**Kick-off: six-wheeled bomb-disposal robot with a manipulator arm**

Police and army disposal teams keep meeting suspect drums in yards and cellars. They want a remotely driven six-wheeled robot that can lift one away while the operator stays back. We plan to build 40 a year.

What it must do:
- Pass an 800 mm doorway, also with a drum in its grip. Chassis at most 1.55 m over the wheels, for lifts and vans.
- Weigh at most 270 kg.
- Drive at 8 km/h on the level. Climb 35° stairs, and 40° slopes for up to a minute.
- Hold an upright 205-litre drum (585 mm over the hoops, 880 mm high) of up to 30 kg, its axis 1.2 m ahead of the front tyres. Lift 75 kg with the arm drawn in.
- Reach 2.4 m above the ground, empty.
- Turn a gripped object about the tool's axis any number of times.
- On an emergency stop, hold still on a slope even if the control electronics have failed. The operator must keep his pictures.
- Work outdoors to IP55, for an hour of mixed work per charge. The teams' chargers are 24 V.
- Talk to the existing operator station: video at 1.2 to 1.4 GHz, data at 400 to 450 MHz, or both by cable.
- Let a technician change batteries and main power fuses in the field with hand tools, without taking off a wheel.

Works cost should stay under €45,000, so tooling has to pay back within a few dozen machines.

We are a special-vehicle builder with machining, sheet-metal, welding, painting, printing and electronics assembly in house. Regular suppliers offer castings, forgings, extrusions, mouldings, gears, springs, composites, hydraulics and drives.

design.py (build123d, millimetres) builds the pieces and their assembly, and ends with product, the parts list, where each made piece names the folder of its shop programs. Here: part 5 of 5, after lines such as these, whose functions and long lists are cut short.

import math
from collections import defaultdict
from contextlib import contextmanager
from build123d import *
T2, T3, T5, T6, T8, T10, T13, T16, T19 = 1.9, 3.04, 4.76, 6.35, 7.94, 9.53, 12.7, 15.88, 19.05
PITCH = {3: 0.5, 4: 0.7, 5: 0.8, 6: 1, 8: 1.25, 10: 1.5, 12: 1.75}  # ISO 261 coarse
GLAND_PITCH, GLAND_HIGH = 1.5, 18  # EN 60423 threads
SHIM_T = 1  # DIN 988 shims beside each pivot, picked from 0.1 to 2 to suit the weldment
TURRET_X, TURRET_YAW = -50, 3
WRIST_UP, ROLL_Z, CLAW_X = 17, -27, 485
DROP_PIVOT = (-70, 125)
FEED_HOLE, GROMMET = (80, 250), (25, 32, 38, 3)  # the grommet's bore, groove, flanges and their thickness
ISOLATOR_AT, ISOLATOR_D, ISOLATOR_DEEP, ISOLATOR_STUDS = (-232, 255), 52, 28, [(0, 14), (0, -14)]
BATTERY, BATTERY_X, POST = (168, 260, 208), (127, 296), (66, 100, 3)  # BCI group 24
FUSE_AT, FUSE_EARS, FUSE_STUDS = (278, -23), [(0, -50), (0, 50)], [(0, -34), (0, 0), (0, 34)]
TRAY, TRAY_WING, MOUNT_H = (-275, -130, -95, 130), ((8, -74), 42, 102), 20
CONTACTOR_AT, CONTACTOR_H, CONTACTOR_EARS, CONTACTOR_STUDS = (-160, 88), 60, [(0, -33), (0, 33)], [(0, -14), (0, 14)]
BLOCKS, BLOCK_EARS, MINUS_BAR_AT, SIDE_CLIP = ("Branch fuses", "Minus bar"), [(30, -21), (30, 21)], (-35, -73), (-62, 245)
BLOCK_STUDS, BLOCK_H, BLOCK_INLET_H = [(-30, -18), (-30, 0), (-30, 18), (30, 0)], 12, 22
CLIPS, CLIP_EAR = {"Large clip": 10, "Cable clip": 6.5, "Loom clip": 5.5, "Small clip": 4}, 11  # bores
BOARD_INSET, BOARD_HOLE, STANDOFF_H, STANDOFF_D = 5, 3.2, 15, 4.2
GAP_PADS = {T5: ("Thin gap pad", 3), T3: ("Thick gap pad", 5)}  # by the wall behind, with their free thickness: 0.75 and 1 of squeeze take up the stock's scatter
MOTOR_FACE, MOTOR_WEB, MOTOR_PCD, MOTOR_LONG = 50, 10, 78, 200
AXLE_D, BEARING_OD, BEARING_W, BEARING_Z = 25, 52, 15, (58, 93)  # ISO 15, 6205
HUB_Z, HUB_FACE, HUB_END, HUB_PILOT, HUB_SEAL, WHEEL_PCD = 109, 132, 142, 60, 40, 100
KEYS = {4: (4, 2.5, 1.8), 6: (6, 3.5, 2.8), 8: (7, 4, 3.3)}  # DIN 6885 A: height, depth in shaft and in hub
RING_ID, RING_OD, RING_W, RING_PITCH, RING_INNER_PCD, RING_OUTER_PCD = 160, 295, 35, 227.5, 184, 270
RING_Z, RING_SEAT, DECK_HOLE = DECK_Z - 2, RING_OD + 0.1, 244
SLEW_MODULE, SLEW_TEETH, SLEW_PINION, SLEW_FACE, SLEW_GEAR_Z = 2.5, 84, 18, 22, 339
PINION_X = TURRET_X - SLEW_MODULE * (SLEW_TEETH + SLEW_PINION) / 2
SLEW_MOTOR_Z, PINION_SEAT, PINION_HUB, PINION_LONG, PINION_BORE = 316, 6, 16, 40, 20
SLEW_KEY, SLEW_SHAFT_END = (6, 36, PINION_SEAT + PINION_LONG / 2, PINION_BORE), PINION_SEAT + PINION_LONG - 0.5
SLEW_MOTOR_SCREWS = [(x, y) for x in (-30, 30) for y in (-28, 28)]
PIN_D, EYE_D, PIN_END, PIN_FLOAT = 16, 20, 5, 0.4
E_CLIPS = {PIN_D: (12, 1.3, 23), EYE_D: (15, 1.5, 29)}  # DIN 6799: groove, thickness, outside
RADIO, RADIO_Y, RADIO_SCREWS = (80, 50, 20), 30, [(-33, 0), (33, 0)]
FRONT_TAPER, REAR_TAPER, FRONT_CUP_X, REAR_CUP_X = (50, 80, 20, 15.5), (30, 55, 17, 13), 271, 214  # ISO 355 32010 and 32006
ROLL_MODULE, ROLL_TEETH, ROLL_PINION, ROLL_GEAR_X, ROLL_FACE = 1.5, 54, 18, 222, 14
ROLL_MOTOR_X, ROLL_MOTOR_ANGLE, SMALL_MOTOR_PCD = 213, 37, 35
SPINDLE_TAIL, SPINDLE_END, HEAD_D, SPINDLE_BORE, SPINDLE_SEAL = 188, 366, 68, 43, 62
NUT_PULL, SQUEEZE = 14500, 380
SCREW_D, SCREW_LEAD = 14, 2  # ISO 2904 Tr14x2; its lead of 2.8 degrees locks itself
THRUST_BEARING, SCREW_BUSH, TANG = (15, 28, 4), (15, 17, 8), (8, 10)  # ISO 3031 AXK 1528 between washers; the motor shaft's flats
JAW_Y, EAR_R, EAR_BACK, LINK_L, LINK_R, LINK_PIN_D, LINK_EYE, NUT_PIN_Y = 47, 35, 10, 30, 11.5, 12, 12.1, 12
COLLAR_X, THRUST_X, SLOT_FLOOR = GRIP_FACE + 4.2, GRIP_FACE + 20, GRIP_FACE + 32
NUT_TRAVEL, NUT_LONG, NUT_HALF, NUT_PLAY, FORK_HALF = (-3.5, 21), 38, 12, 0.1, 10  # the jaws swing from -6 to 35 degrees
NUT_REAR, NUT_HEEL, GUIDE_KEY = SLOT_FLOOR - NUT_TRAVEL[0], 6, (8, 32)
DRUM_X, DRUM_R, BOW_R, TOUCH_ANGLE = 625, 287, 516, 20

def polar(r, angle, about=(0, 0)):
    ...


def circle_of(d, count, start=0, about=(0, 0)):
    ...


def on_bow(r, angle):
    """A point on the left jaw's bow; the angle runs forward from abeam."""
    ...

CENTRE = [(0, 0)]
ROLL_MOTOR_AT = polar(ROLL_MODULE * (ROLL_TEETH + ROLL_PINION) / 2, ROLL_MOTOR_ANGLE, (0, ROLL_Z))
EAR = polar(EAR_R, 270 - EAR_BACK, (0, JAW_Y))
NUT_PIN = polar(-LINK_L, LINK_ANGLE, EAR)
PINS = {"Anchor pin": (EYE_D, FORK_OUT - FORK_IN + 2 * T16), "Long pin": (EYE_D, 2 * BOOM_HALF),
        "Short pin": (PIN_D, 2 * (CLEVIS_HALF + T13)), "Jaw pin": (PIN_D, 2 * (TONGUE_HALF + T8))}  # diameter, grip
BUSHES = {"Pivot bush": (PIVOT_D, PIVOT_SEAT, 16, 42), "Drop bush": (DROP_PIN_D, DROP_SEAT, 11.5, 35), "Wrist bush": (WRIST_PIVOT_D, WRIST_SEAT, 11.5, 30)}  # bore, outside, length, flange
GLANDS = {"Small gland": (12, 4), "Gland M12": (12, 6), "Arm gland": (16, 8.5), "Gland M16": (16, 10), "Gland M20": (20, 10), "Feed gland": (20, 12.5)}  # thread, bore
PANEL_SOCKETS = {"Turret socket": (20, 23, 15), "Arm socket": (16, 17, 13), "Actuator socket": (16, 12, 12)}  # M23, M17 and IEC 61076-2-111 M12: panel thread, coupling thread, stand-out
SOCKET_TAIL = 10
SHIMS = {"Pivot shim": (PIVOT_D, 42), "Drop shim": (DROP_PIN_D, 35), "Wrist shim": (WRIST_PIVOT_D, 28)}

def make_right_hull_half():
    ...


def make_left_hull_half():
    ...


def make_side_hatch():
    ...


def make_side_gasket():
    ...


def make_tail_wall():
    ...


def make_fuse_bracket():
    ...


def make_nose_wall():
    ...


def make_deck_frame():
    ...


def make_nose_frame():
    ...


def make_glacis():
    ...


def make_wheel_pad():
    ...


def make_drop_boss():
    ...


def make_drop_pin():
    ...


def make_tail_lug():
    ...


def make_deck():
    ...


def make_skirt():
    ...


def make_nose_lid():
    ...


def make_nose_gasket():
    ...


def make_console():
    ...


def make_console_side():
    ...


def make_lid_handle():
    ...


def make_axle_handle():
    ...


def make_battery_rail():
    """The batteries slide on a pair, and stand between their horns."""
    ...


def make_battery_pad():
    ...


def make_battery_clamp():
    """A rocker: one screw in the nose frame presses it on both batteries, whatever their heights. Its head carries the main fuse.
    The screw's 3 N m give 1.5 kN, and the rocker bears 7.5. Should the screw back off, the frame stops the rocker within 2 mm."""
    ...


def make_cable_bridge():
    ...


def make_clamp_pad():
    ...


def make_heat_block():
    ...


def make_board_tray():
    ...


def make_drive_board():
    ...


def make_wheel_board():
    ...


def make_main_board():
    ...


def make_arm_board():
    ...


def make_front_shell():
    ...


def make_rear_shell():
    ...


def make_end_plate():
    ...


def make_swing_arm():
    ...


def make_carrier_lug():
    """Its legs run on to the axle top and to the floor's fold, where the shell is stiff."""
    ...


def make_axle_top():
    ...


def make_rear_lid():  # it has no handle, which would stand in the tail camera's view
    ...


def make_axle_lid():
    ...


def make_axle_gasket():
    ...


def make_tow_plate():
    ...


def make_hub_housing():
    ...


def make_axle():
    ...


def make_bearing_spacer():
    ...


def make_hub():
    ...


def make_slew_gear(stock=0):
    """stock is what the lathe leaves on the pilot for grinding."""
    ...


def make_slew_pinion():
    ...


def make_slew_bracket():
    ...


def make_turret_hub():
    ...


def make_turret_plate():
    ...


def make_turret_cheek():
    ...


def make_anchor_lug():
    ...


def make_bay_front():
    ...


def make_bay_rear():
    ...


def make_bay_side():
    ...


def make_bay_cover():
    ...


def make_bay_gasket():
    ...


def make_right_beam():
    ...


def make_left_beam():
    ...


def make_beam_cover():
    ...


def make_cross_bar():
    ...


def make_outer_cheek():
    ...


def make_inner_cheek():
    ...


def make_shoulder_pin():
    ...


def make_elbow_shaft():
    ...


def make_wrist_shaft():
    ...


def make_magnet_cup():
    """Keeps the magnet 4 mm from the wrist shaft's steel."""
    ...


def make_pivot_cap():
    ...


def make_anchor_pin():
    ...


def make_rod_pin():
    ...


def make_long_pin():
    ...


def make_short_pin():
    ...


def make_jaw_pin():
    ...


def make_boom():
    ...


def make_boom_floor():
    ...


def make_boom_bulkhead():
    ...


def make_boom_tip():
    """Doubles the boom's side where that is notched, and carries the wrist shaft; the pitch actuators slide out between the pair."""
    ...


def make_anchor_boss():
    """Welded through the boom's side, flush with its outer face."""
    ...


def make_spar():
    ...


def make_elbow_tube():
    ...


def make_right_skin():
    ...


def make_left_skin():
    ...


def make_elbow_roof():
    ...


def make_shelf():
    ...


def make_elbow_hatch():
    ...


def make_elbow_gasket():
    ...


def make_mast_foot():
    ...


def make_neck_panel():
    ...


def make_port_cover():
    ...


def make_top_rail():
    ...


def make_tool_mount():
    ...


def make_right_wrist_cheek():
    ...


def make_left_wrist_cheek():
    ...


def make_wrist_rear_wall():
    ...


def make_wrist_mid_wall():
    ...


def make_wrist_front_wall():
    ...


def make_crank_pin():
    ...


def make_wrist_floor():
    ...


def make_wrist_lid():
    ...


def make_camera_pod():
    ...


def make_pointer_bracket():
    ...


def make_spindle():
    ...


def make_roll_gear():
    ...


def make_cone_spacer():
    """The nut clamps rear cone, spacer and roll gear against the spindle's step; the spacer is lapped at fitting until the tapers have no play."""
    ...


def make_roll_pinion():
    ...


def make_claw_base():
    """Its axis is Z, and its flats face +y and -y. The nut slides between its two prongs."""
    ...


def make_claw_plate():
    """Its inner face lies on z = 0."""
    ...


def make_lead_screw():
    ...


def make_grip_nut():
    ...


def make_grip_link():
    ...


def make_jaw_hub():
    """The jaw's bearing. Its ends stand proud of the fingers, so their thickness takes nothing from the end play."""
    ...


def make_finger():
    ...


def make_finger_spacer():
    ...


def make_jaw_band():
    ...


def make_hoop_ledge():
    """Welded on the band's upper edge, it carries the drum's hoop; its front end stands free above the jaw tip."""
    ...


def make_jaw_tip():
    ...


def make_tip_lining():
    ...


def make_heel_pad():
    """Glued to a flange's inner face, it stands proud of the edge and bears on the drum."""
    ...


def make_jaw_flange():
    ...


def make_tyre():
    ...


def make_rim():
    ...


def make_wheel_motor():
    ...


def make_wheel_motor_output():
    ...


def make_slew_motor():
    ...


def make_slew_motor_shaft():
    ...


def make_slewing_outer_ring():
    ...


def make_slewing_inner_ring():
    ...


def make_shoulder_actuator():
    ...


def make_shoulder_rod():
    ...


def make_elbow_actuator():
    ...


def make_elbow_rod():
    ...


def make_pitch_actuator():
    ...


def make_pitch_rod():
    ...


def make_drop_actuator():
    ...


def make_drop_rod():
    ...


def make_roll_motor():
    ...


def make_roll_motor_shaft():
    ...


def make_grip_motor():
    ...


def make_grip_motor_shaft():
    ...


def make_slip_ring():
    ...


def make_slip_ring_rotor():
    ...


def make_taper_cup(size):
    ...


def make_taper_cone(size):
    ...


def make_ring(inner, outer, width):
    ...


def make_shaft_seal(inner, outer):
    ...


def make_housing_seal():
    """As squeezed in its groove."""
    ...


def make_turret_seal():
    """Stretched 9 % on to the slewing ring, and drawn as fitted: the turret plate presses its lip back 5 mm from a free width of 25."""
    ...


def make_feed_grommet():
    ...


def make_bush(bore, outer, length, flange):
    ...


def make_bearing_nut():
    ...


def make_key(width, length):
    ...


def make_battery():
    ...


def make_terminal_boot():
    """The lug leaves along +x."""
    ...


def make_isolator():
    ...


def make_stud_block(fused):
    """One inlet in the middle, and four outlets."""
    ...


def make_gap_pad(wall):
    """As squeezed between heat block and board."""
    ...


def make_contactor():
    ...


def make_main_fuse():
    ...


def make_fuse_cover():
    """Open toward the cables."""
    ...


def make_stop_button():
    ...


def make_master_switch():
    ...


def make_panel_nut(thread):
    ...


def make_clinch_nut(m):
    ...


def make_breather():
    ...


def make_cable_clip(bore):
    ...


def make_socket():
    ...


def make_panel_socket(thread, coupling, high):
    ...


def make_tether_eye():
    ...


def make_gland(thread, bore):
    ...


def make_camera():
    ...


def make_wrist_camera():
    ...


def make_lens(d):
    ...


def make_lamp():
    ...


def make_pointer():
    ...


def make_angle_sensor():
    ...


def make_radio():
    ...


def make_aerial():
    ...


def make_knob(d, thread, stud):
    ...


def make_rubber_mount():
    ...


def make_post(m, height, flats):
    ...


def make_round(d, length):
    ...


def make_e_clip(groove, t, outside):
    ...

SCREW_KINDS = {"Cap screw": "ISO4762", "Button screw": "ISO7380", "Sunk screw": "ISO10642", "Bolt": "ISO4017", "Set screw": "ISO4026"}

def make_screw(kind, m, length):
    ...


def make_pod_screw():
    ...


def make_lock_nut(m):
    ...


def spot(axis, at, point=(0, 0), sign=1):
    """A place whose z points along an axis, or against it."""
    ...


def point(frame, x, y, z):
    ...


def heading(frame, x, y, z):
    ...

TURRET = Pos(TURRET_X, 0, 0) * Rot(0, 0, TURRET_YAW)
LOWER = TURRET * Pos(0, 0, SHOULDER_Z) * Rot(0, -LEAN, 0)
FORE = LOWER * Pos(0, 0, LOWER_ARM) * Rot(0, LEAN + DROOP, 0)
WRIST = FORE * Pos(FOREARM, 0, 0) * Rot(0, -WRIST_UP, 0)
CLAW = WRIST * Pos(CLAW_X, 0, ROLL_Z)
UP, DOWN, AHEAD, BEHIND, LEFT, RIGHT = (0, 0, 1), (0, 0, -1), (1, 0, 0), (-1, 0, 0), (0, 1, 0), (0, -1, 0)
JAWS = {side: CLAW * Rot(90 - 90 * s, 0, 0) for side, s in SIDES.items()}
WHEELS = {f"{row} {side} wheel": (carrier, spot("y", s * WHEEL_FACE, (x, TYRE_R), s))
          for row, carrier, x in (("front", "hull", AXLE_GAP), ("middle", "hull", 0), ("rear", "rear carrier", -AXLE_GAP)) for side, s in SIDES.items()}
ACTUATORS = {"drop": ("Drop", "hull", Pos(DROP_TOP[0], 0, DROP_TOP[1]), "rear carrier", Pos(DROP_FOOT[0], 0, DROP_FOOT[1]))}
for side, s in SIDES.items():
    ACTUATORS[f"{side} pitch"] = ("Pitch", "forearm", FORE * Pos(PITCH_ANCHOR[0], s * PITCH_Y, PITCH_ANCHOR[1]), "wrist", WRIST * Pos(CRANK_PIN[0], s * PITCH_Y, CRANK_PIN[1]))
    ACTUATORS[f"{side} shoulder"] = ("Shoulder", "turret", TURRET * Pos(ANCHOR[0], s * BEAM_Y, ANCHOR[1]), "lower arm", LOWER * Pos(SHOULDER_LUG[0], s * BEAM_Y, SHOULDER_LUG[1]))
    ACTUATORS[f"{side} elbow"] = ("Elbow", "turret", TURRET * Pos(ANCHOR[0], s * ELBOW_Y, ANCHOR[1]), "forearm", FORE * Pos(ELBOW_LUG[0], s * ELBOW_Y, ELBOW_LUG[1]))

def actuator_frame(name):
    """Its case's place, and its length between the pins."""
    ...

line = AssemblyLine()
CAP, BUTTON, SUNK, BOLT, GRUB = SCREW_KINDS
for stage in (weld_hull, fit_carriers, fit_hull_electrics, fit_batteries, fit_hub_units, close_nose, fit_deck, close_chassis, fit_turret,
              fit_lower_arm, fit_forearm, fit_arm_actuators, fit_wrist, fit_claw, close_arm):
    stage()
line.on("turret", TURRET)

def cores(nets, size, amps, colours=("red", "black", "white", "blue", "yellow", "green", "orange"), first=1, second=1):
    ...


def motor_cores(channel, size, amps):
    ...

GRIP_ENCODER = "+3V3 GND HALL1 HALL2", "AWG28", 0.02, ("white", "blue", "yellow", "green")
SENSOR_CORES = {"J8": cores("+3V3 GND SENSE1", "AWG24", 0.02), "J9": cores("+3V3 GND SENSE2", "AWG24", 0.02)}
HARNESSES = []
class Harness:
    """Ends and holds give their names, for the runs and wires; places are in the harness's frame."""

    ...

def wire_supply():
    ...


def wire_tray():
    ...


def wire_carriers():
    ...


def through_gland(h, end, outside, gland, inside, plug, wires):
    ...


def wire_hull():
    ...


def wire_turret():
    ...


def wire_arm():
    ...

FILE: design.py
def wire_wrist():
    h, motor = Harness("Roll motor leads", "@wrist floor", WRIST), "Roll motor-1"
    h.link(h.plug("wrist", "J3"), (106, 0, -10), h.lead("motor", motor, (-20.5, 0, -107), BEHIND), wires=motor_cores("A", "AWG18", 4))
    h = Harness("Roll encoder leads", "@wrist floor", WRIST)
    h.link(h.plug("wrist", "J9"), (91, -14, -10), h.lead("encoder", motor, (-20.5, 0, -128), BEHIND), wires=cores("+3V3 GND ENC1 ENC2", "AWG26", 0.02))
    h = Harness("Roll brake leads", "@wrist floor", WRIST)
    h.link(h.plug("wrist", "J12"), (94, -26, -8), h.lead("brake", motor, (-20.5, 0, -117), BEHIND), wires=cores("BRAKE_FEED BRAKE", "AWG24", 0.3))
    h = Harness("Slip ring leads", "@wrist floor", WRIST)
    h.link(h.plug("wrist", "J4"), h.lead("slip ring", "Slip ring-1", (0, 0, -26), DOWN), wires=motor_cores("B", "AWG22", 4))
    h = Harness("Grip encoder leads", "@wrist floor", WRIST)
    h.link(h.plug("wrist", "J13"), (147, -28, -30), h.lead("slip ring", "Slip ring-1", (-6, 0, -26), DOWN), wires=cores(*GRIP_ENCODER))
    h = Harness("Grip motor leads", "@grip drive", WRIST)
    h.link(h.lead("slip ring", "Slip ring rotor-1", (0, 0, 10), UP, "solder"), (239, 0, ROLL_Z), (245, 12, ROLL_Z), (246, 0, ROLL_Z + 14), (247, -12, ROLL_Z),
           h.lead("motor", "Grip motor-1", (0, 0, -110), DOWN), wires=motor_cores("B", "AWG22", 4) + cores(*GRIP_ENCODER, 3, 3))
    h = Harness("Wrist sensor lead", "@wrist floor", WRIST, True)
    through_gland(h, h.sensor("wrist", 200), [(70, 105, -25), (115, 125, -42)], "wrist sensor", [(134, 10, -32), (152, -48, -35)], h.plug("wrist", "J8"), SENSOR_CORES["J8"])
    h = Harness("Wrist camera lead", "@wrist floor", WRIST)
    h.link(h.plug("wrist", "J7"), (143, -45, -10), (140, -12, 40), (148, -2, 92), h.lead("camera", "Wrist camera-1", (0, 0, -8), DOWN), wires=cores("+12V GND CAMP CAMN ZOOM", "AWG26", 0.3), cover="sleeve")
    h = Harness("Lamp leads", "@wrist floor", WRIST, True)
    plug, fork = h.plug("wrist", "J11"), h.hold("fork", (210, 0, 54), AHEAD)
    h.run(h.run(plug, (160, -24, -35), (154, -12, 30), h.gland("lamp"), cover="sleeve"), fork, cover="sleeve")
    lamps = [h.lead(f"lamp {k}", f"Lamp-{k}", (-14, 0, 18), BEHIND) for k in (1, 2)]
    for k, via in enumerate(([(220, -22, 53), lamps[0]], [(220, 22, 53), lamps[1]], [(280, 0, 48), h.lead("pointer", "Pointer-1", (-18, 0, 11), BEHIND)])):
        h.wire(plug, h.run(fork, *via, cover="sleeve"), cores("+12V LAMPS" if k < 2 else "+12V POINTER", "AWG22", 0.2, first=2 * k + 1))


for stage in (wire_supply, wire_tray, wire_carriers, wire_hull, wire_turret, wire_arm, wire_wrist):
    stage()


# ---------------------------------------------------------------- pieces, joints and drives

SHEET, BAR, STAINLESS, TURNING, STEEL = "aluminium 5052-H32", "aluminium 6061-T6", "stainless steel 304", "stainless steel 303", "alloy steel 42CrMo4"
GREY, BLACK, BRIGHT, OILED = "#66737a paint", "#1e1f23 paint", "stainless steel", "blackened steel"
MADE = [
    (SHEET, BLACK, ["Right hull half", "Left hull half", "Tail wall", "Nose wall", "Deck frame", "Nose frame", "Tail lug", "Battery rail", "Nose lid", "Console", "Console side",
                    "Front shell", "Rear shell", "End plate", "Swing arm", "Carrier lug", "Axle top", "Axle lid", "Rear lid", "Side hatch", "Bay side", "Bay cover", "Neck panel", "Wrist floor", "Wrist lid"]),
    (SHEET, GREY, ["Glacis", "Skirt", "Boom", "Boom floor", "Boom bulkhead", "Right skin", "Left skin", "Elbow roof", "Shelf"]),
    (SHEET, "aluminium", ["Board tray", "Heat block", "Pointer bracket", "Fuse bracket"]),
    (BAR, BLACK, ["Wheel pad", "Drop boss", "Hub housing", "Turret hub", "Turret plate", "Turret cheek", "Anchor lug", "Bay front", "Bay rear", "Right beam", "Left beam", "Beam cover",
                  "Cross bar", "Elbow hatch", "Mast foot", "Port cover", "Top rail", "Tool mount", "Right wrist cheek", "Left wrist cheek", "Wrist rear wall",
                  "Wrist mid wall", "Wrist front wall"]),
    (BAR, GREY, ["Deck", "Outer cheek", "Inner cheek", "Boom tip", "Anchor boss", "Spar", "Elbow tube"]),
    (BAR, "aluminium", ["Cable bridge", "Pivot cap", "Magnet cup"]),
    (STAINLESS, BRIGHT, ["Lid handle", "Tow plate", "Claw plate", "Finger", "Jaw band", "Jaw tip", "Jaw flange", "Hoop ledge"]),
    (TURNING, BRIGHT, ["Drop pin", "Shoulder pin", "Elbow shaft", "Spindle", "Claw base", "Finger spacer"]),
    (STEEL, "nickel", ["Wrist shaft", "Crank pin", "Rod pin", *PINS]),  # bar as sold at 30 HRC
    (STEEL, OILED, ["Axle", "Slew pinion", "Roll gear", "Roll pinion", "Lead screw"]),
    ("steel C45", "zinc steel", ["Hub"]),
    ("steel C45", OILED, ["Bearing spacer", "Slew gear"]),
    ("mild steel S235", BLACK, ["Slew bracket", "Axle handle"]),
    ("phosphor bronze", "bronze", ["Grip nut", "Grip link", "Jaw hub"]),
    ("rubber EPDM", "black rubber", ["Nose gasket", "Axle gasket", "Side gasket", "Bay gasket", "Elbow gasket", "Clamp pad", "Battery pad", "Tip lining", "Heel pad"]),
    ("ASA", "#2c2b30 plastic", ["Camera pod"]),
    ("FR4", "green", ["Wheel board", "Drive board", "Main board", "Arm board"]),
    ("structural steel S355", "zinc steel", ["Battery clamp"]),
    (STEEL, "ground steel", ["Cone spacer"]),
]


def threads(male, d, start, end, points=CENTRE, pitch=None):
    return [{"male": male, "d": d, "pitch": pitch or PITCH[d], "from": [*p, start], "to": [*p, end]} for p in points]


def bought(name, material, finish, grams, *tapped_holes):
    return {"bought": name, "material": material, "finish": finish, "grams": grams, **({"threads": sum(tapped_holes, [])} if tapped_holes else {})}


def unit(name, parts):
    return {piece: bought(name, *data) for piece, data in parts.items()}

def list_pieces():
    pieces = {name: {"folder": name.lower().replace(" ", "_"), "material": material, "finish": finish} for material, finish, names in MADE for name in names}
    pieces["Wrist cap"] = {**pieces["Pivot cap"], "finish": "black anodised"}
    for name in line.places:
        kind, _, size = name.rpartition(" ")
        if kind in SCREW_KINDS:
            pieces[name] = {"bought": f"{SCREW_KINDS[kind]} {size}", "finish": BRIGHT}
        elif kind == "Dowel":
            pieces[name] = {"bought": f"ISO2338 {size}"}
        elif kind == "Key":
            width, length = map(int, size.split("x"))
            pieces[name] = bought(f"feather key DIN 6885 A, {width} x {KEYS[width][0]} x {length}", "steel C45", "bright steel", round(width * KEYS[width][0] * length / 135, 1))
    pieces["Lead screw"]["threads"] = threads(True, SCREW_D, SLOT_FLOOR + 4, SLOT_FLOOR + NUT_LONG, pitch=SCREW_LEAD)
    pieces["Grip nut"]["threads"] = [{"male": False, "d": SCREW_D, "pitch": SCREW_LEAD, "from": [NUT_REAR, 0, 0], "to": [NUT_REAR + NUT_LONG, 0, 0]}]
    for name, standard in (("Lock nut M6", "ISO7040 M6"), ("Lock nut M8", "ISO7040 M8"), ("Lock nut M10", "ISO7040 M10"), ("Lock nut M20", "ISO10511 M20x1.5"), ("E-clip 12", "DIN6799 12"),
                           ("Clinch nut M4", "CLINCH M4"), ("Clinch nut M5", "CLINCH M5"),
                           ("Pod screw", "TAPPING 3.5x13"), ("Standoff", "STANDOFF M3x15"), ("Magnet", "MAGNET 6x3"), ("Wheel bearing outer", "BEARING 6205"), ("Wheel bearing inner", "BEARING 6205")):
        pieces[name] = {"bought": standard}
    for kind, rating, case, rod in (("Shoulder", "10000 N, 10 mm/s, stroke 250", 2900, 600), ("Elbow", "10000 N, 10 mm/s, stroke 350", 3100, 700),
                                    ("Pitch", "10000 N, 6 mm/s, stroke 100, in line", 2900, 450), ("Drop", "4000 N, 20 mm/s, stroke 135", 2000, 350)):
        pieces |= unit(f"electric linear actuator with ball screw, holding brake, end switches and bushed eyes, IP66, 24 V, {rating}",
                       {f"{kind} actuator": ("aluminium", "#d9dade paint", case), f"{kind} rod": ("hard-chromed steel C45", "chrome", rod)})
    for name, size in BUSHES.items():
        pieces[name] = bought("flanged composite bush {} x {} x {}, flange {}".format(*size), "mild steel strip with sintered bronze and PTFE lining", "tin-plated steel", round(make_bush(*size).volume * 0.0078, 1))
    for name, (bore, outer) in SHIMS.items():
        pieces[name] = bought(f"shim ring DIN 988, {bore} x {outer} x {SHIM_T}", "stainless steel", BRIGHT, round((outer ** 2 - bore ** 2) * SHIM_T / 160, 1))
    for name, (d, bore) in GLANDS.items():
        pieces[name] = bought(f"cable gland M{d}x1.5, IP68, closed on {bore} mm", "pa6", "black plastic", d - 7, threads(True, d, 0, -6, pitch=GLAND_PITCH))
    for (name, (d, size, _)), poles, grams in zip(PANEL_SOCKETS.items(), ("2 x 30 A and 7 signal poles", "2 x 20 A and 10 signal poles", "power coded, 2 x 16 A"), (45, 22, 16)):
        pieces[name] = bought(f"panel socket M{size}, IP67, {poles}, thread M{d}x1.5", "brass", "nickel", grams, threads(True, d, 0, -SOCKET_TAIL, pitch=GLAND_PITCH))
    for end, size, number, grams in (("Front", FRONT_TAPER, 32010, 120), ("Rear", REAR_TAPER, 32006, 56)):
        pieces |= unit("taper roller bearing {}, {} x {} x {}".format(number, *size), {f"{end} cup": ("bearing steel 100Cr6", "ground steel", grams), f"{end} cone": ("bearing steel 100Cr6", "ground steel", 2 * grams)})
    pieces |= unit("quad wheel: tubeless pneumatic tyre 16 x 8-7 on a spun aluminium rim, 4 x 100",
                   {"Tyre": ("rubber", "#3b372f rubber", 3400), "Rim": ("aluminium", "polished aluminium", 1200)})
    pieces |= unit("planetary gear motor 90 mm, 24 V 500 W 26 A, 32:1, 106 rpm running light, 50 N m at 88 rpm, hollow keyed output, spring-applied brake",
                   {"Wheel motor": ("steel", "black paint", 5900, threads(False, 6, 0, -13, circle_of(MOTOR_PCD, 4, 45))), "Wheel motor output": ("steel", "steel", 120)})
    pieces |= unit("worm gear motor 24 V 200 W, 260:1, 12 rpm, 70 N m, self-locking, with multi-turn encoder",
                   {"Slew motor": ("aluminium", "grey paint", 4200, threads(False, 8, 0, -14, SLEW_MOTOR_SCREWS)),
                    "Slew motor shaft": ("steel", "steel", 270, threads(False, 6, SLEW_SHAFT_END, SLEW_SHAFT_END - 16))})
    pieces |= unit("bolted crossed roller bearing 160 x 295 x 35, static 173 kN",
                   {"Slewing outer ring": ("bearing steel", OILED, 6546), "Slewing inner ring": ("bearing steel", OILED, 4854, threads(False, 10, RING_W, 0, circle_of(RING_INNER_PCD, 12)))})
    pieces |= unit("planetary gear motor 42 mm, 24 V 80 W, 113:1, 30 rpm, 15 N m, with encoder and a spring-applied brake of 0.3 N m",
                   {"Roll motor": ("steel", "steel", 1000, threads(False, 4, 0, -8, circle_of(SMALL_MOTOR_PCD, 4))), "Roll motor shaft": ("steel C45", "steel", 40)})
    pieces |= unit("planetary gear motor 42 mm, 24 V 80 W, 113:1, 30 rpm, 15 N m, with a Hall encoder in its end cap, shaft with two flats",
                   {"Grip motor": ("steel", "steel", 860, threads(False, 4, 0, -8, circle_of(SMALL_MOTOR_PCD, 4))), "Grip motor shaft": ("steel C45", "steel", 21)})
    pieces |= unit("capsule slip ring 22 mm, 2 x 5 A and 4 x 2 A, with anti-rotation tab", {"Slip ring": ("pa6", "black plastic", 20), "Slip ring rotor": ("pa6", "black plastic", 6)})
    for name, lens, finish in (("Drive camera", "wide-angle", "black paint"), ("Turret camera", "colour", "#c9cbd0 paint")):
        pieces |= unit(f"sealed {lens} camera, 12 V 2 W, balanced video", {name: ("aluminium", finish, 260), f"{name} window": ("glass", "#10131c plastic", 4)})
    pieces |= unit("sealed zoom camera 58 mm, 12 V 3 W, balanced video",
                   {"Wrist camera": ("aluminium", "#e6e7ea paint", 280, threads(True, 20, 0, -8, pitch=1.5)), "Wrist camera window": ("glass", "#10131c plastic", 6)})
    pieces |= unit("LED spot lamp 12 V 2 W, M6 stud", {"Lamp": ("aluminium", "aluminium", 45, threads(True, 6, 0, -11)), "Lamp window": ("glass", "clear", 2)})
    pieces |= {
        "Battery": bought("lithium iron phosphate battery 12.8 V 75 Ah, 200 A for a minute, BCI group 24, M6 inserts, two folding handles, protection circuit fit for two in series", "lithium cells in an ABS case", "dark grey plastic", 11000,
                          threads(False, 6, BATTERY[2] + POST[2], BATTERY[2] - 10, [(POST[0], -POST[1]), POST[:2]])),
        "Contactor": bought("sealed dc contactor 200 A, 12 V coil, M8 studs", "pa6", "black plastic", 380, threads(True, 8, CONTACTOR_H, CONTACTOR_H + 13, CONTACTOR_STUDS)),
        "Main fuse": bought("fuse block with one input and two MIDI fuses, 150 A and 15 A, 32 V, M6 studs", "pa6", "black plastic", 55, threads(True, 6, 9, 19, FUSE_STUDS)),
        "Fuse cover": bought("clip-on cover of the fuse block", "pa6", "black plastic", 8),
        "Terminal boot": bought("battery terminal boot for a post of 16 mm", "rubber", "black rubber", 2),
        "Isolator": bought("sealed rotary battery isolator, 250 A on M8 studs, with a second pole of 20 A", "pa6", "black plastic", 280,
                           threads(True, 8, -ISOLATOR_DEEP, -ISOLATOR_DEEP - 14, ISOLATOR_STUDS)),
        **{name: bought(f"{kind}, 200 A, M8 inlet and four M6 outlets", "pa6", "black plastic", 140, threads(True, 6, BLOCK_H, BLOCK_H + 11, BLOCK_STUDS),
                        threads(True, 8, BLOCK_INLET_H, BLOCK_INLET_H + 13)) for name, kind in zip(BLOCKS, ("fuse block with four MIDI fuses of 60 A", "insulated bus bar"))},
        "Master switch": bought("sealed rotary master switch 24 V 10 A, 22 mm panel hole", "pa6", "black plastic", 80, threads(True, 22, 0, -14, pitch=1.5)),
        "Stop button": bought("low emergency stop button 22 mm, 30 mm head, 1 NC, 24 V 2 A", "pa6", "#7a1d1a plastic", 35, threads(True, 22, 0, -14, pitch=1.5)),
        "Breather": bought("membrane breather vent M12x1.5, IP67", "pa6", "black plastic", 2, threads(True, 12, 0, -6, pitch=GLAND_PITCH)),
        "Tether eye": bought("eye nut DIN 582 M8", "stainless steel", BRIGHT, 45, threads(False, 8, 0, 9)),
        "Feed grommet": bought("grommet, bore {}, for a hole of {} in a panel of 11, epdm".format(*GROMMET), "rubber", "black rubber", 8),
        "Turret seal": bought("V-ring seal VA-300 for shafts of 290 to 310, free bore 270, nbr", "rubber", "black rubber", 200),
        "E-clip 15": bought("retaining E-clip DIN 6799, groove 15", "spring steel", OILED, 4),
        "Stop legend": bought("emergency stop legend disc 60 mm", "pvc", "yellow plastic", 3),
        **{f"Panel nut M{d}": bought(f"thin panel nut M{d}x1.5", "brass", "nickel", d / 4, threads(False, d, 0, 3, pitch=GLAND_PITCH)) for d in (12, 16, 20, 22)},
        **{name: bought(f"rubber-lined P-clip {d} mm", "stainless steel and rubber", "black rubber", d / 4 + 0.5) for name, d in CLIPS.items()},
        "Tether socket": bought("sealed circular panel socket, 5 poles, M20", "brass", "nickel", 45, threads(True, 20, 0, -12, pitch=1.5)),
        "Charge socket": bought("sealed circular panel socket, 2 poles 15 A, M20", "brass", "nickel", 45, threads(True, 20, 0, -12, pitch=1.5)),
        "Angle sensor": bought("sealed absolute Hall angle sensor, flange 58, 3.3 V", "aluminium", "black paint", 55),
        "Video radio": bought("COFDM video transmitter 1.2 to 1.4 GHz, 12 V 6 W", "aluminium", "aluminium", 160, threads(False, 4, 0, 9, RADIO_SCREWS)),
        "Data radio": bought("frequency-hopping CAN radio modem 400 to 450 MHz, 12 V 3 W", "aluminium", "aluminium", 140, threads(False, 4, 0, 9, RADIO_SCREWS)),
        "Aerial": bought("dual-band glass-fibre aerial on a sprung base, two leads", "glass fibre", "#2a2a33 plastic", 340, threads(True, 20, 0, -8, pitch=1.5)),
        "Pointer": bought("laser pointer module 12 V 1 mW, M6 stud", "aluminium", "black paint", 35, threads(True, 6, 0, -11)),
        "Tool knob": bought("star knob 36 with M10 stud", "pa6", "#5c1418 plastic", 35, threads(True, 10, 0, -16)),
        "Jaw knob": bought("star knob 25 with M6 stud", "pa6", "black plastic", 12, threads(True, 6, 0, -12)),
        "Rubber mount": bought("rubber buffer mount 20 x 20 M6, two tapped holes", "rubber", "black rubber", 17, threads(False, 6, 0, 8), threads(False, 6, MOUNT_H, MOUNT_H - 8)),
        "Board post": bought("hexagon board spacer M3 x 15 with a stud", "brass", "brass", 3.3, threads(True, 3, 0, -6), threads(False, 3, 15, 6)),
        "Slip ring post": bought("hexagon spacer M4 x 20 with a stud", "brass", "brass", 7.2, threads(True, 4, 0, -8), threads(False, 4, 20, 11)),
        "Bearing nut": bought("self-locking bearing nut KM6, M30x1.5", "steel", "steel", 43, threads(False, 30, 0, 7, pitch=1.5)),
        "Hub seal": bought("rotary shaft seal 40 x 52 x 7, type AS, nbr", "rubber", "black rubber", 14),
        "Housing seal": bought("O-ring 97 x 1.5, nbr", "rubber", "black rubber", 0.7),
        "Spindle seal": bought("rotary shaft seal 62 x 80 x 7, type AS, nbr", "rubber", "black rubber", 28),
        **{name: bought(f"putty-soft thermal gap pad 100 x 17 x {t}, 6 W/m K", "silicone rubber", "grey rubber", 5 * t) for name, t in GAP_PADS.values()},
        "Hub washer": bought("support washer 25 x 33 x 1", "steel", "steel", 3),
        "Pinion washer": bought("shaft end washer 6.4 x 28 x 2", "steel", "zinc steel", 9),
        "Cross bar washer": bought("large washer ISO7093 M12, 37 x 3", "steel", "zinc steel", 22),
        "Thrust bearing": bought("needle thrust bearing AXK 1528 with its two washers, 15 x 28 x 4, static 36 kN", "bearing steel", "ground steel", 10),
        "Thrust washer": bought("bronze thrust washer 14 x 26 x 1.5", "bronze", "bronze", 5),
        "Screw bush": bought("composite bush 15 x 17 x 8", "mild steel strip with sintered bronze and PTFE lining", "tin-plated steel", 3),
    }
    return pieces


def hinge(name, on, moves, frame, axis, **more):
    return {"name": name, "type": "hinge", "on": on, "moves": moves, "at": point(frame, 0, 0, 0), "axis": heading(frame, *axis), **more}


def list_joints():
    joints = [hinge("drop axle", "hull", "rear carrier", spot("y", 0, DROP_PIVOT, -1), UP, range=[0, 30]),
              *[hinge(wheel, carrier, wheel, Pos(frame.position), LEFT) for wheel, (carrier, frame) in WHEELS.items()],
              hinge("turret", "hull", "turret", TURRET * Pos(0, 0, RING_Z), UP, range=[-220 - TURRET_YAW, 220 - TURRET_YAW]),
              hinge("slew pinion", "hull", "slew pinion", Pos(PINION_X, 0, SLEW_MOTOR_Z), UP),
              hinge("shoulder", "turret", "lower arm", LOWER, LEFT, range=[-35, 75], after={"elbow": 45}),
              hinge("elbow", "lower arm", "forearm", FORE, RIGHT, range=[-7, 103]),
              hinge("wrist pitch", "forearm", "wrist", WRIST, RIGHT, range=[-90 - WRIST_UP, 20 - WRIST_UP]),
              hinge("claw roll", "wrist", "claw", WRIST * Pos(FRONT_CUP_X, 0, ROLL_Z), AHEAD),
              hinge("roll pinion", "wrist", "roll pinion", WRIST * Pos(ROLL_MOTOR_X, *ROLL_MOTOR_AT), AHEAD),
              hinge("grip", "claw", "grip nut", CLAW * Pos(NUT_REAR, 0, 0), AHEAD, range=list(NUT_TRAVEL)) | {"type": "slide"},
              hinge("lead screw", "claw", "lead screw", CLAW * Pos(SLOT_FLOOR, 0, 0), AHEAD)]
    for side, frame in JAWS.items():
        joints += [hinge(f"{side} jaw", "claw", f"{side} jaw", frame * Pos(0, JAW_Y), UP), hinge(f"{side} link", "grip nut", f"{side} link", frame * Pos(*NUT_PIN), UP)]
    for name, (_, base, foot, _, _) in ACTUATORS.items():
        frame = actuator_frame(name)[0]
        joints += [hinge(f"{name} swing", base, f"{name} case", foot, LEFT), hinge(f"{name} stroke", f"{name} case", f"{name} rod", frame, UP) | {"type": "slide"}]
    return joints


def drive(joint, by, rated, peak, speed):
    return {"joint": joint, "by": by, "rated": rated, "peak": peak, "speed": speed, "brake": True}


def copies(piece, shape):
    return [place * shape for place in line.places[piece]]


if __name__ == "__main__":
    assembly = Compound(children=[
        *copies("Right hull half", make_right_hull_half()),  # Right hull half
        *copies("Left hull half", make_left_hull_half()),  # Left hull half
        *copies("Battery rail", make_battery_rail()),  # Battery rail
        *copies("Wheel pad", make_wheel_pad()),  # Wheel pad
        *copies("Drop boss", make_drop_boss()),  # Drop boss
        *copies("Tail wall", make_tail_wall()),  # Tail wall
        *copies("Nose wall", make_nose_wall()),  # Nose wall
        *copies("Deck frame", make_deck_frame()),  # Deck frame
        *copies("Nose frame", make_nose_frame()),  # Nose frame
        *copies("Glacis", make_glacis()),  # Glacis
        *copies("Tail lug", make_tail_lug()),  # Tail lug
        *copies("Front shell", make_front_shell()),  # Front shell
        *copies("End plate", make_end_plate()),  # End plate
        *copies("Axle top", make_axle_top()),  # Axle top
        *copies("Standoff", make_ring(3, STANDOFF_D, STANDOFF_H)),  # Standoff
        *copies("Tow plate", make_tow_plate()),  # Tow plate
        *copies("Heat block", make_heat_block()),  # Heat block
        *copies("Thin gap pad", make_gap_pad(T5)),  # Thin gap pad
        *copies("Thick gap pad", make_gap_pad(T3)),  # Thick gap pad
        *copies("Wheel board", make_wheel_board()),  # Wheel board
        *copies("Drive board", make_drive_board()),  # Drive board
        *copies("Gland M16", make_gland(*GLANDS["Gland M16"])),  # Gland M16
        *copies("Gland M12", make_gland(*GLANDS["Gland M12"])),  # Gland M12
        *copies("Small gland", make_gland(*GLANDS["Small gland"])),  # Small gland
        *copies("Breather", make_breather()),  # Breather
        *copies("Drop actuator", make_drop_actuator()),  # Drop actuator
        *copies("Drop rod", make_drop_rod()),  # Drop rod
        *copies("Short pin", make_short_pin()),  # Short pin
        *copies("E-clip 12", make_e_clip(*E_CLIPS[PIN_D])),  # E-clip 12
        *copies("Rear shell", make_rear_shell()),  # Rear shell
        *copies("Swing arm", make_swing_arm()),  # Swing arm
        *copies("Carrier lug", make_carrier_lug()),  # Carrier lug
        *copies("Drop bush", make_bush(*BUSHES["Drop bush"])),  # Drop bush
        *copies("Drop shim", make_ring(*SHIMS["Drop shim"], SHIM_T)),  # Drop shim
        *copies("Drop pin", make_drop_pin()),  # Drop pin
        *copies("Board tray", make_board_tray()),  # Board tray
        *copies("Rubber mount", make_rubber_mount()),  # Rubber mount
        *copies("Contactor", make_contactor()),  # Contactor
        *copies("Branch fuses", make_stud_block(True)),  # Branch fuses
        *copies("Minus bar", make_stud_block(False)),  # Minus bar
        *copies("Fuse bracket", make_fuse_bracket()),  # Fuse bracket
        *copies("Feed grommet", make_feed_grommet()),  # Feed grommet
        *copies("Isolator", make_isolator()),  # Isolator
        *copies("Main board", make_main_board()),  # Main board
        *copies("Tether socket", make_socket()),  # Tether socket
        *copies("Charge socket", make_socket()),  # Charge socket
        *copies("Drive camera", make_camera()),  # Drive camera
        *copies("Drive camera window", make_lens(32)),  # Drive camera window
        *copies("Hub housing", make_hub_housing()),  # Hub housing
        *copies("Wheel bearing outer", make_ring(34.2, BEARING_OD, BEARING_W)),  # Wheel bearing outer
        *copies("Wheel bearing inner", make_ring(AXLE_D, 33.6, BEARING_W)),  # Wheel bearing inner
        *copies("Bearing spacer", make_bearing_spacer()),  # Bearing spacer
        *copies("Hub seal", make_shaft_seal(HUB_SEAL, BEARING_OD)),  # Hub seal
        *copies("Housing seal", make_housing_seal()),  # Housing seal
        *copies("Axle", make_axle()),  # Axle
        *copies("Hub washer", make_ring(25.1, 33, 1)),  # Hub washer
        *copies("Wheel motor", make_wheel_motor()),  # Wheel motor
        *copies("Wheel motor output", make_wheel_motor_output()),  # Wheel motor output
        *copies("Hub", make_hub()),  # Hub
        *copies("Battery", make_battery()),  # Battery
        *copies("Battery pad", make_battery_pad()),  # Battery pad
        *copies("Cable bridge", make_cable_bridge()),  # Cable bridge
        *copies("Terminal boot", make_terminal_boot()),  # Terminal boot
        *copies("Battery clamp", make_battery_clamp()),  # Battery clamp
        *copies("Clamp pad", make_clamp_pad()),  # Clamp pad
        *copies("Main fuse", make_main_fuse()),  # Main fuse
        *copies("Fuse cover", make_fuse_cover()),  # Fuse cover
        *copies("Cable clip", make_cable_clip(CLIPS["Cable clip"])),  # Cable clip
        *copies("Loom clip", make_cable_clip(CLIPS["Loom clip"])),  # Loom clip
        *copies("Small clip", make_cable_clip(CLIPS["Small clip"])),  # Small clip
        *copies("Large clip", make_cable_clip(CLIPS["Large clip"])),  # Large clip
        *copies("Nose gasket", make_nose_gasket()),  # Nose gasket
        *copies("Nose lid", make_nose_lid()),  # Nose lid
        *copies("Console", make_console()),  # Console
        *copies("Console side", make_console_side()),  # Console side
        *copies("Lid handle", make_lid_handle()),  # Lid handle
        *copies("Stop legend", make_ring(22.3, 60, 1)),  # Stop legend
        *copies("Stop button", make_stop_button()),  # Stop button
        *copies("Master switch", make_master_switch()),  # Master switch
        *copies("Deck", make_deck()),  # Deck
        *copies("Slewing outer ring", make_slewing_outer_ring()),  # Slewing outer ring
        *copies("Slewing inner ring", make_slewing_inner_ring()),  # Slewing inner ring
        *copies("Slew gear", make_slew_gear()),  # Slew gear
        *copies("Slew motor", make_slew_motor()),  # Slew motor
        *copies("Slew motor shaft", make_slew_motor_shaft()),  # Slew motor shaft
        *copies("Slew bracket", make_slew_bracket()),  # Slew bracket
        *copies("Slew pinion", make_slew_pinion()),  # Slew pinion
        *copies("Pinion washer", make_ring(6.4, 28, 2)),  # Pinion washer
        *copies("Skirt", make_skirt()),  # Skirt
        *copies("Side gasket", make_side_gasket()),  # Side gasket
        *copies("Side hatch", make_side_hatch()),  # Side hatch
        *copies("Axle gasket", make_axle_gasket()),  # Axle gasket
        *copies("Axle lid", make_axle_lid()),  # Axle lid
        *copies("Rear lid", make_rear_lid()),  # Rear lid
        *copies("Axle handle", make_axle_handle()),  # Axle handle
        *copies("Tyre", make_tyre()),  # Tyre
        *copies("Rim", make_rim()),  # Rim
        *copies("Tether eye", make_tether_eye()),  # Tether eye
        *copies("Turret seal", make_turret_seal()),  # Turret seal
        *copies("Turret hub", make_turret_hub()),  # Turret hub
        *copies("Turret plate", make_turret_plate()),  # Turret plate
        *copies("Anchor lug", make_anchor_lug()),  # Anchor lug
        *copies("Turret cheek", make_turret_cheek()),  # Turret cheek
        *copies("Bay front", make_bay_front()),  # Bay front
        *copies("Bay rear", make_bay_rear()),  # Bay rear
        *copies("Bay side", make_bay_side()),  # Bay side
        *copies("Pivot bush", make_bush(*BUSHES["Pivot bush"])),  # Pivot bush
        *copies("Pivot shim", make_ring(*SHIMS["Pivot shim"], SHIM_T)),  # Pivot shim
        *copies("Gland M20", make_gland(*GLANDS["Gland M20"])),  # Gland M20
        *copies("Feed gland", make_gland(*GLANDS["Feed gland"])),  # Feed gland
        *copies("Arm gland", make_gland(*GLANDS["Arm gland"])),  # Arm gland
        *copies("Turret socket", make_panel_socket(*PANEL_SOCKETS["Turret socket"])),  # Turret socket
        *copies("Arm socket", make_panel_socket(*PANEL_SOCKETS["Arm socket"])),  # Arm socket
        *copies("Actuator socket", make_panel_socket(*PANEL_SOCKETS["Actuator socket"])),  # Actuator socket
        *copies("Board post", make_post(3, STANDOFF_H, 5.5)),  # Board post
        *copies("Turret camera", make_camera()),  # Turret camera
        *copies("Turret camera window", make_lens(32)),  # Turret camera window
        *copies("Cross bar", make_cross_bar()),  # Cross bar
        *copies("Right beam", make_right_beam()),  # Right beam
        *copies("Cross bar washer", make_ring(13, 37, 3)),  # Cross bar washer
        *copies("Outer cheek", make_outer_cheek()),  # Outer cheek
        *copies("Inner cheek", make_inner_cheek()),  # Inner cheek
        *copies("Left beam", make_left_beam()),  # Left beam
        *copies("Shoulder pin", make_shoulder_pin()),  # Shoulder pin
        *copies("Magnet", make_round(6, 3)),  # Magnet
        *copies("Pivot cap", make_pivot_cap()),  # Pivot cap
        *copies("Angle sensor", make_angle_sensor()),  # Angle sensor
        *copies("Elbow actuator", make_elbow_actuator()),  # Elbow actuator
        *copies("Elbow rod", make_elbow_rod()),  # Elbow rod
        *copies("Long pin", make_long_pin()),  # Long pin
        *copies("E-clip 15", make_e_clip(*E_CLIPS[EYE_D])),  # E-clip 15
        *copies("Boom", make_boom()),  # Boom
        *copies("Boom tip", make_boom_tip()),  # Boom tip
        *copies("Anchor boss", make_anchor_boss()),  # Anchor boss
        *copies("Boom bulkhead", make_boom_bulkhead()),  # Boom bulkhead
        *copies("Boom floor", make_boom_floor()),  # Boom floor
        *copies("Spar", make_spar()),  # Spar
        *copies("Elbow tube", make_elbow_tube()),  # Elbow tube
        *copies("Shelf", make_shelf()),  # Shelf
        *copies("Right skin", make_right_skin()),  # Right skin
        *copies("Left skin", make_left_skin()),  # Left skin
        *copies("Elbow roof", make_elbow_roof()),  # Elbow roof
        *copies("Aerial", make_aerial()),  # Aerial
        *copies("Data radio", make_radio()),  # Data radio
        *copies("Video radio", make_radio()),  # Video radio
        *copies("Arm board", make_arm_board()),  # Arm board
        *copies("Pitch actuator", make_pitch_actuator()),  # Pitch actuator
        *copies("Pitch rod", make_pitch_rod()),  # Pitch rod
        *copies("Elbow shaft", make_elbow_shaft()),  # Elbow shaft
        *copies("Shoulder actuator", make_shoulder_actuator()),  # Shoulder actuator
        *copies("Shoulder rod", make_shoulder_rod()),  # Shoulder rod
        *copies("Anchor pin", make_anchor_pin()),  # Anchor pin
        *copies("Rod pin", make_rod_pin()),  # Rod pin
        *copies("Wrist front wall", make_wrist_front_wall()),  # Wrist front wall
        *copies("Front cup", make_taper_cup(FRONT_TAPER)),  # Front cup
        *copies("Front cone", make_taper_cone(FRONT_TAPER)),  # Front cone
        *copies("Spindle seal", make_shaft_seal(SPINDLE_SEAL, FRONT_TAPER[1])),  # Spindle seal
        *copies("Spindle", make_spindle()),  # Spindle
        *copies("Claw base", make_claw_base()),  # Claw base
        *copies("Grip motor", make_grip_motor()),  # Grip motor
        *copies("Grip motor shaft", make_grip_motor_shaft()),  # Grip motor shaft
        *copies("Screw bush", make_ring(*SCREW_BUSH)),  # Screw bush
        *copies("Thrust bearing", make_ring(*THRUST_BEARING)),  # Thrust bearing
        *copies("Lead screw", make_lead_screw()),  # Lead screw
        *copies("Thrust washer", make_ring(14, 26, 1.5)),  # Thrust washer
        *copies("Roll gear", make_roll_gear()),  # Roll gear
        *copies("Cone spacer", make_cone_spacer()),  # Cone spacer
        *copies("Wrist mid wall", make_wrist_mid_wall()),  # Wrist mid wall
        *copies("Roll motor", make_roll_motor()),  # Roll motor
        *copies("Roll motor shaft", make_roll_motor_shaft()),  # Roll motor shaft
        *copies("Rear cup", make_taper_cup(REAR_TAPER)),  # Rear cup
        *copies("Rear cone", make_taper_cone(REAR_TAPER)),  # Rear cone
        *copies("Roll pinion", make_roll_pinion()),  # Roll pinion
        *copies("Bearing nut", make_bearing_nut()),  # Bearing nut
        *copies("Slip ring post", make_post(4, 20, 7)),  # Slip ring post
        *copies("Slip ring", make_slip_ring()),  # Slip ring
        *copies("Slip ring rotor", make_slip_ring_rotor()),  # Slip ring rotor
        *copies("Wrist rear wall", make_wrist_rear_wall()),  # Wrist rear wall
        *copies("Right wrist cheek", make_right_wrist_cheek()),  # Right wrist cheek
        *copies("Wrist bush", make_bush(*BUSHES["Wrist bush"])),  # Wrist bush
        *copies("Crank pin", make_crank_pin()),  # Crank pin
        *copies("Left wrist cheek", make_left_wrist_cheek()),  # Left wrist cheek
        *copies("Wrist shaft", make_wrist_shaft()),  # Wrist shaft
        *copies("Wrist shim", make_ring(*SHIMS["Wrist shim"], SHIM_T)),  # Wrist shim
        *copies("Magnet cup", make_magnet_cup()),  # Magnet cup
        *copies("Wrist cap", make_pivot_cap()),  # Wrist cap
        *copies("Wrist floor", make_wrist_floor()),  # Wrist floor
        *copies("Wrist lid", make_wrist_lid()),  # Wrist lid
        *copies("Camera pod", make_camera_pod()),  # Camera pod
        *copies("Wrist camera", make_wrist_camera()),  # Wrist camera
        *copies("Wrist camera window", make_lens(38)),  # Wrist camera window
        *copies("Pod screw", make_pod_screw()),  # Pod screw
        *copies("Lamp", make_lamp()),  # Lamp
        *copies("Lamp window", make_lens(20)),  # Lamp window
        *copies("Pointer bracket", make_pointer_bracket()),  # Pointer bracket
        *copies("Pointer", make_pointer()),  # Pointer
        *copies("Claw plate", make_claw_plate()),  # Claw plate
        *copies("Grip nut", make_grip_nut()),  # Grip nut
        *copies("Grip link", make_grip_link()),  # Grip link
        *copies("Jaw hub", make_jaw_hub()),  # Jaw hub
        *copies("Finger", make_finger()),  # Finger
        *copies("Jaw pin", make_jaw_pin()),  # Jaw pin
        *copies("Finger spacer", make_finger_spacer()),  # Finger spacer
        *copies("Jaw band", make_jaw_band()),  # Jaw band
        *copies("Jaw flange", make_jaw_flange()),  # Jaw flange
        *copies("Hoop ledge", make_hoop_ledge()),  # Hoop ledge
        *copies("Jaw tip", make_jaw_tip()),  # Jaw tip
        *copies("Tip lining", make_tip_lining()),  # Tip lining
        *copies("Heel pad", make_heel_pad()),  # Heel pad
        *copies("Jaw knob", make_knob(25, 6, 12)),  # Jaw knob
        *copies("Beam cover", make_beam_cover()),  # Beam cover
        *copies("Tool mount", make_tool_mount()),  # Tool mount
        *copies("Tool knob", make_knob(36, 10, 16)),  # Tool knob
        *copies("Neck panel", make_neck_panel()),  # Neck panel
        *copies("Port cover", make_port_cover()),  # Port cover
        *copies("Top rail", make_top_rail()),  # Top rail
        *copies("Elbow gasket", make_elbow_gasket()),  # Elbow gasket
        *copies("Elbow hatch", make_elbow_hatch()),  # Elbow hatch
        *copies("Mast foot", make_mast_foot()),  # Mast foot
        *copies("Bay gasket", make_bay_gasket()),  # Bay gasket
        *copies("Bay cover", make_bay_cover()),  # Bay cover
        *copies("Bolt M4x10", make_screw(BOLT, 4, 10)),  # Bolt M4x10
        *copies("Bolt M10x16", make_screw(BOLT, 10, 16)),  # Bolt M10x16
        *copies("Bolt M10x25", make_screw(BOLT, 10, 25)),  # Bolt M10x25
        *copies("Button screw M10x80", make_screw(BUTTON, 10, 80)),  # Button screw M10x80
        *copies("Button screw M4x10", make_screw(BUTTON, 4, 10)),  # Button screw M4x10
        *copies("Button screw M4x12", make_screw(BUTTON, 4, 12)),  # Button screw M4x12
        *copies("Button screw M4x14", make_screw(BUTTON, 4, 14)),  # Button screw M4x14
        *copies("Button screw M4x16", make_screw(BUTTON, 4, 16)),  # Button screw M4x16
        *copies("Button screw M4x6", make_screw(BUTTON, 4, 6)),  # Button screw M4x6
        *copies("Button screw M4x8", make_screw(BUTTON, 4, 8)),  # Button screw M4x8
        *copies("Button screw M5x12", make_screw(BUTTON, 5, 12)),  # Button screw M5x12
        *copies("Button screw M6x10", make_screw(BUTTON, 6, 10)),  # Button screw M6x10
        *copies("Button screw M6x12", make_screw(BUTTON, 6, 12)),  # Button screw M6x12
        *copies("Button screw M6x16", make_screw(BUTTON, 6, 16)),  # Button screw M6x16
        *copies("Button screw M6x25", make_screw(BUTTON, 6, 25)),  # Button screw M6x25
        *copies("Button screw M8x12", make_screw(BUTTON, 8, 12)),  # Button screw M8x12
        *copies("Button screw M8x16", make_screw(BUTTON, 8, 16)),  # Button screw M8x16
        *copies("Button screw M8x25", make_screw(BUTTON, 8, 25)),  # Button screw M8x25
        *copies("Button screw M8x30", make_screw(BUTTON, 8, 30)),  # Button screw M8x30
        *copies("Button screw M8x55", make_screw(BUTTON, 8, 55)),  # Button screw M8x55
        *copies("Cap screw M10x35", make_screw(CAP, 10, 35)),  # Cap screw M10x35
        *copies("Cap screw M10x40", make_screw(CAP, 10, 40)),  # Cap screw M10x40
        *copies("Cap screw M10x60", make_screw(CAP, 10, 60)),  # Cap screw M10x60
        *copies("Cap screw M12x30", make_screw(CAP, 12, 30)),  # Cap screw M12x30

        *copies("Cap screw M12x50", make_screw(CAP, 12, 50)),  # Cap screw M12x50
        *copies("Cap screw M3x8", make_screw(CAP, 3, 8)),  # Cap screw M3x8
        *copies("Cap screw M4x10", make_screw(CAP, 4, 10)),  # Cap screw M4x10
        *copies("Cap screw M4x35", make_screw(CAP, 4, 35)),  # Cap screw M4x35
        *copies("Cap screw M5x10", make_screw(CAP, 5, 10)),  # Cap screw M5x10
        *copies("Cap screw M5x16", make_screw(CAP, 5, 16)),  # Cap screw M5x16
        *copies("Cap screw M6x20", make_screw(CAP, 6, 20)),  # Cap screw M6x20
        *copies("Cap screw M6x30", make_screw(CAP, 6, 30)),  # Cap screw M6x30
        *copies("Cap screw M6x35", make_screw(CAP, 6, 35)),  # Cap screw M6x35
        *copies("Cap screw M8x22", make_screw(CAP, 8, 22)),  # Cap screw M8x22
        *copies("Clinch nut M4", make_clinch_nut(4)),  # Clinch nut M4
        *copies("Clinch nut M5", make_clinch_nut(5)),  # Clinch nut M5
        *copies("Dowel 6x20", make_round(6, 20)),  # Dowel 6x20
        *copies("Dowel 8x16", make_round(8, 16)),  # Dowel 8x16
        *copies("Dowel 8x20", make_round(8, 20)),  # Dowel 8x20
        *copies("Dowel 8x80", make_round(8, 80)),  # Dowel 8x80
        *copies("Dowel 12x35", make_round(12, 35)),  # Dowel 12x35
        *copies("Key 4x20", make_key(4, 20)),  # Key 4x20
        *copies("Key 6x36", make_key(6, 36)),  # Key 6x36
        *copies("Key 8x18", make_key(8, 18)),  # Key 8x18
        *copies("Key 8x28", make_key(8, 28)),  # Key 8x28
        *copies("Key 8x32", make_key(8, 32)),  # Key 8x32
        *copies("Lock nut M10", make_lock_nut(10)),  # Lock nut M10
        *copies("Lock nut M20", make_lock_nut(20)),  # Lock nut M20
        *copies("Lock nut M6", make_lock_nut(6)),  # Lock nut M6
        *copies("Lock nut M8", make_lock_nut(8)),  # Lock nut M8
        *copies("Panel nut M12", make_panel_nut(12)),  # Panel nut M12
        *copies("Panel nut M16", make_panel_nut(16)),  # Panel nut M16
        *copies("Panel nut M20", make_panel_nut(20)),  # Panel nut M20
        *copies("Panel nut M22", make_panel_nut(22)),  # Panel nut M22
        *copies("Set screw M4x4", make_screw(GRUB, 4, 4)),  # Set screw M4x4
        *copies("Set screw M5x16", make_screw(GRUB, 5, 16)),  # Set screw M5x16
        *copies("Set screw M8x10", make_screw(GRUB, 8, 10)),  # Set screw M8x10
        *copies("Set screw M8x30", make_screw(GRUB, 8, 30)),  # Set screw M8x30
        *copies("Set screw M10x12", make_screw(GRUB, 10, 12)),  # Set screw M10x12
        *copies("Sunk screw M5x16", make_screw(SUNK, 5, 16)),  # Sunk screw M5x16
    ])

    product = {
        "name": "Six-wheeled EOD manipulator robot with drum jaws",
        "yearly": 40,
        "pieces": list_pieces(),
        "bodies": dict(line.bodies),
        # Welds are TIG. Nuts and standoffs listed as pressed are clinched, and wrapped bushes are drawn at their fitted size
        # Screws without a lock nut are set in thread locker. Those through outer walls, and the flanges of deck, front carrier, slewing ring, turret hub,
        # wrist and pod, are bedded in sealant; neither is listed as a join
        "joins": line.joins,
        # The elbow's actuators stand on the turret, so their 350 mm of stroke narrows the elbow's range as the shoulder moves
        # Each range is the joint's own; with the forearm low, the long jaws meet floor or vehicle before the wrist's end switch
        "joints": list_joints(),
        "loops": [{"between": [f"{name} rod", link], "at": point(eye, 0, 0, 0), "axis": heading(eye, *LEFT)} for name, (*_, link, eye) in ACTUATORS.items()]
                 + [{"between": [f"{side} link", f"{side} jaw"], "at": point(frame, *EAR, 0), "axis": heading(frame, *UP)} for side, frame in JAWS.items()],
        "stops": [{"joint": "grip", "at": at, "between": ["Grip nut-1", stop]} for at, stop in zip(NUT_TRAVEL, ("Claw base-1", line.tags["guide key"]))],
        "couples": [{"follows": "slew pinion", "drive": "turret", "ratio": -SLEW_TEETH / SLEW_PINION, "between": ["Slew pinion-1", "Slew gear-1"]},
                    {"follows": "roll pinion", "drive": "claw roll", "ratio": -ROLL_TEETH / ROLL_PINION, "between": ["Roll pinion-1", "Roll gear-1"]},
                    {"follows": "lead screw", "drive": "grip", "ratio": -360 / SCREW_LEAD, "between": ["Lead screw-1", "Grip nut-1"]}],
        # Shoulder, elbow and wrist pitch have two actuators each; the right one is named, and the rating is the pair's
        "drives": [*[drive(wheel, line.tags[wheel], 50, 90, 678) for wheel in WHEELS],  # running light, 106 rpm on 24 V and 113 on the batteries' 25.6
                   drive("drop axle", line.tags["drop"], 950, 1180, 4),  # 4 kN on a lever of 237 to 267 mm
                   drive("turret", ["Slew motor-1", "Slew motor shaft-1"], 310, 500, 15),
                   drive("shoulder", line.tags["right shoulder"], 1640, 2050, 4),  # 2 x 10 kN on 82 to 150 mm
                   drive("elbow", line.tags["right elbow"], 1450, 1800, 3) | {"with": "shoulder"},  # 2 x 10 kN on 73 to 220 mm
                   drive("wrist pitch", line.tags["right pitch"], 575, 720, 7),  # 2 x 10 kN on 29 to 52 mm
                   drive("claw roll", ["Roll motor-1", "Roll motor shaft-1"], 43, 65, 60),
                   drive("grip", ["Grip motor-1", "Grip motor shaft-1"], NUT_PULL, 16000, 1)],
        "tools": [{"on": "Claw base-1", "at": point(CLAW, DRUM_X, 0, 0), "payload_kg": 30}],  # on the drum's axis, between the jaws: their rating, up to 1.2 m ahead of the tyres; abeam the moment limit shortens the reach
        "carries": [{"on": ["Claw base-1"], "newtons": 736}],  # the arm's 75 kg, drawn in and slung round the claw's head; not in the drum jaws
        "rolls": {"along": [1, 0, 0], "wheels": [[wheel, line.tags[f"{wheel} tyre"]] for wheel in WHEELS]},
        "harnesses": HARNESSES,
        "order": line.order,
        "show": [{"move": {"grip": 12, "roll": -300}, "seconds": 1},
                 {"move": {"roll": 0}, "seconds": 0.8},
                 {"move": {"grip": 0}, "seconds": 0.8},
                 {"move": {"shoulder": 20, "elbow": 58, "wrist pitch": -38}, "seconds": 1.5},
                 {"move": {"turret": 45}, "seconds": 1},
                 {"move": {"claw roll": 100}, "seconds": 1}],
        "spec": {"grams": 270000, "volts": 24, "ip": 55,
                 "loads": [{"on": f"Jaw tip-{k}", "newtons": SQUEEZE, "at": point(frame, *on_bow(BOW_R, TOUCH_ANGLE), 0), "way": heading(frame, *polar(1, 90 - TOUCH_ANGLE), 0)}
                           for k, frame in enumerate(JAWS.values(), 1)]},
    }
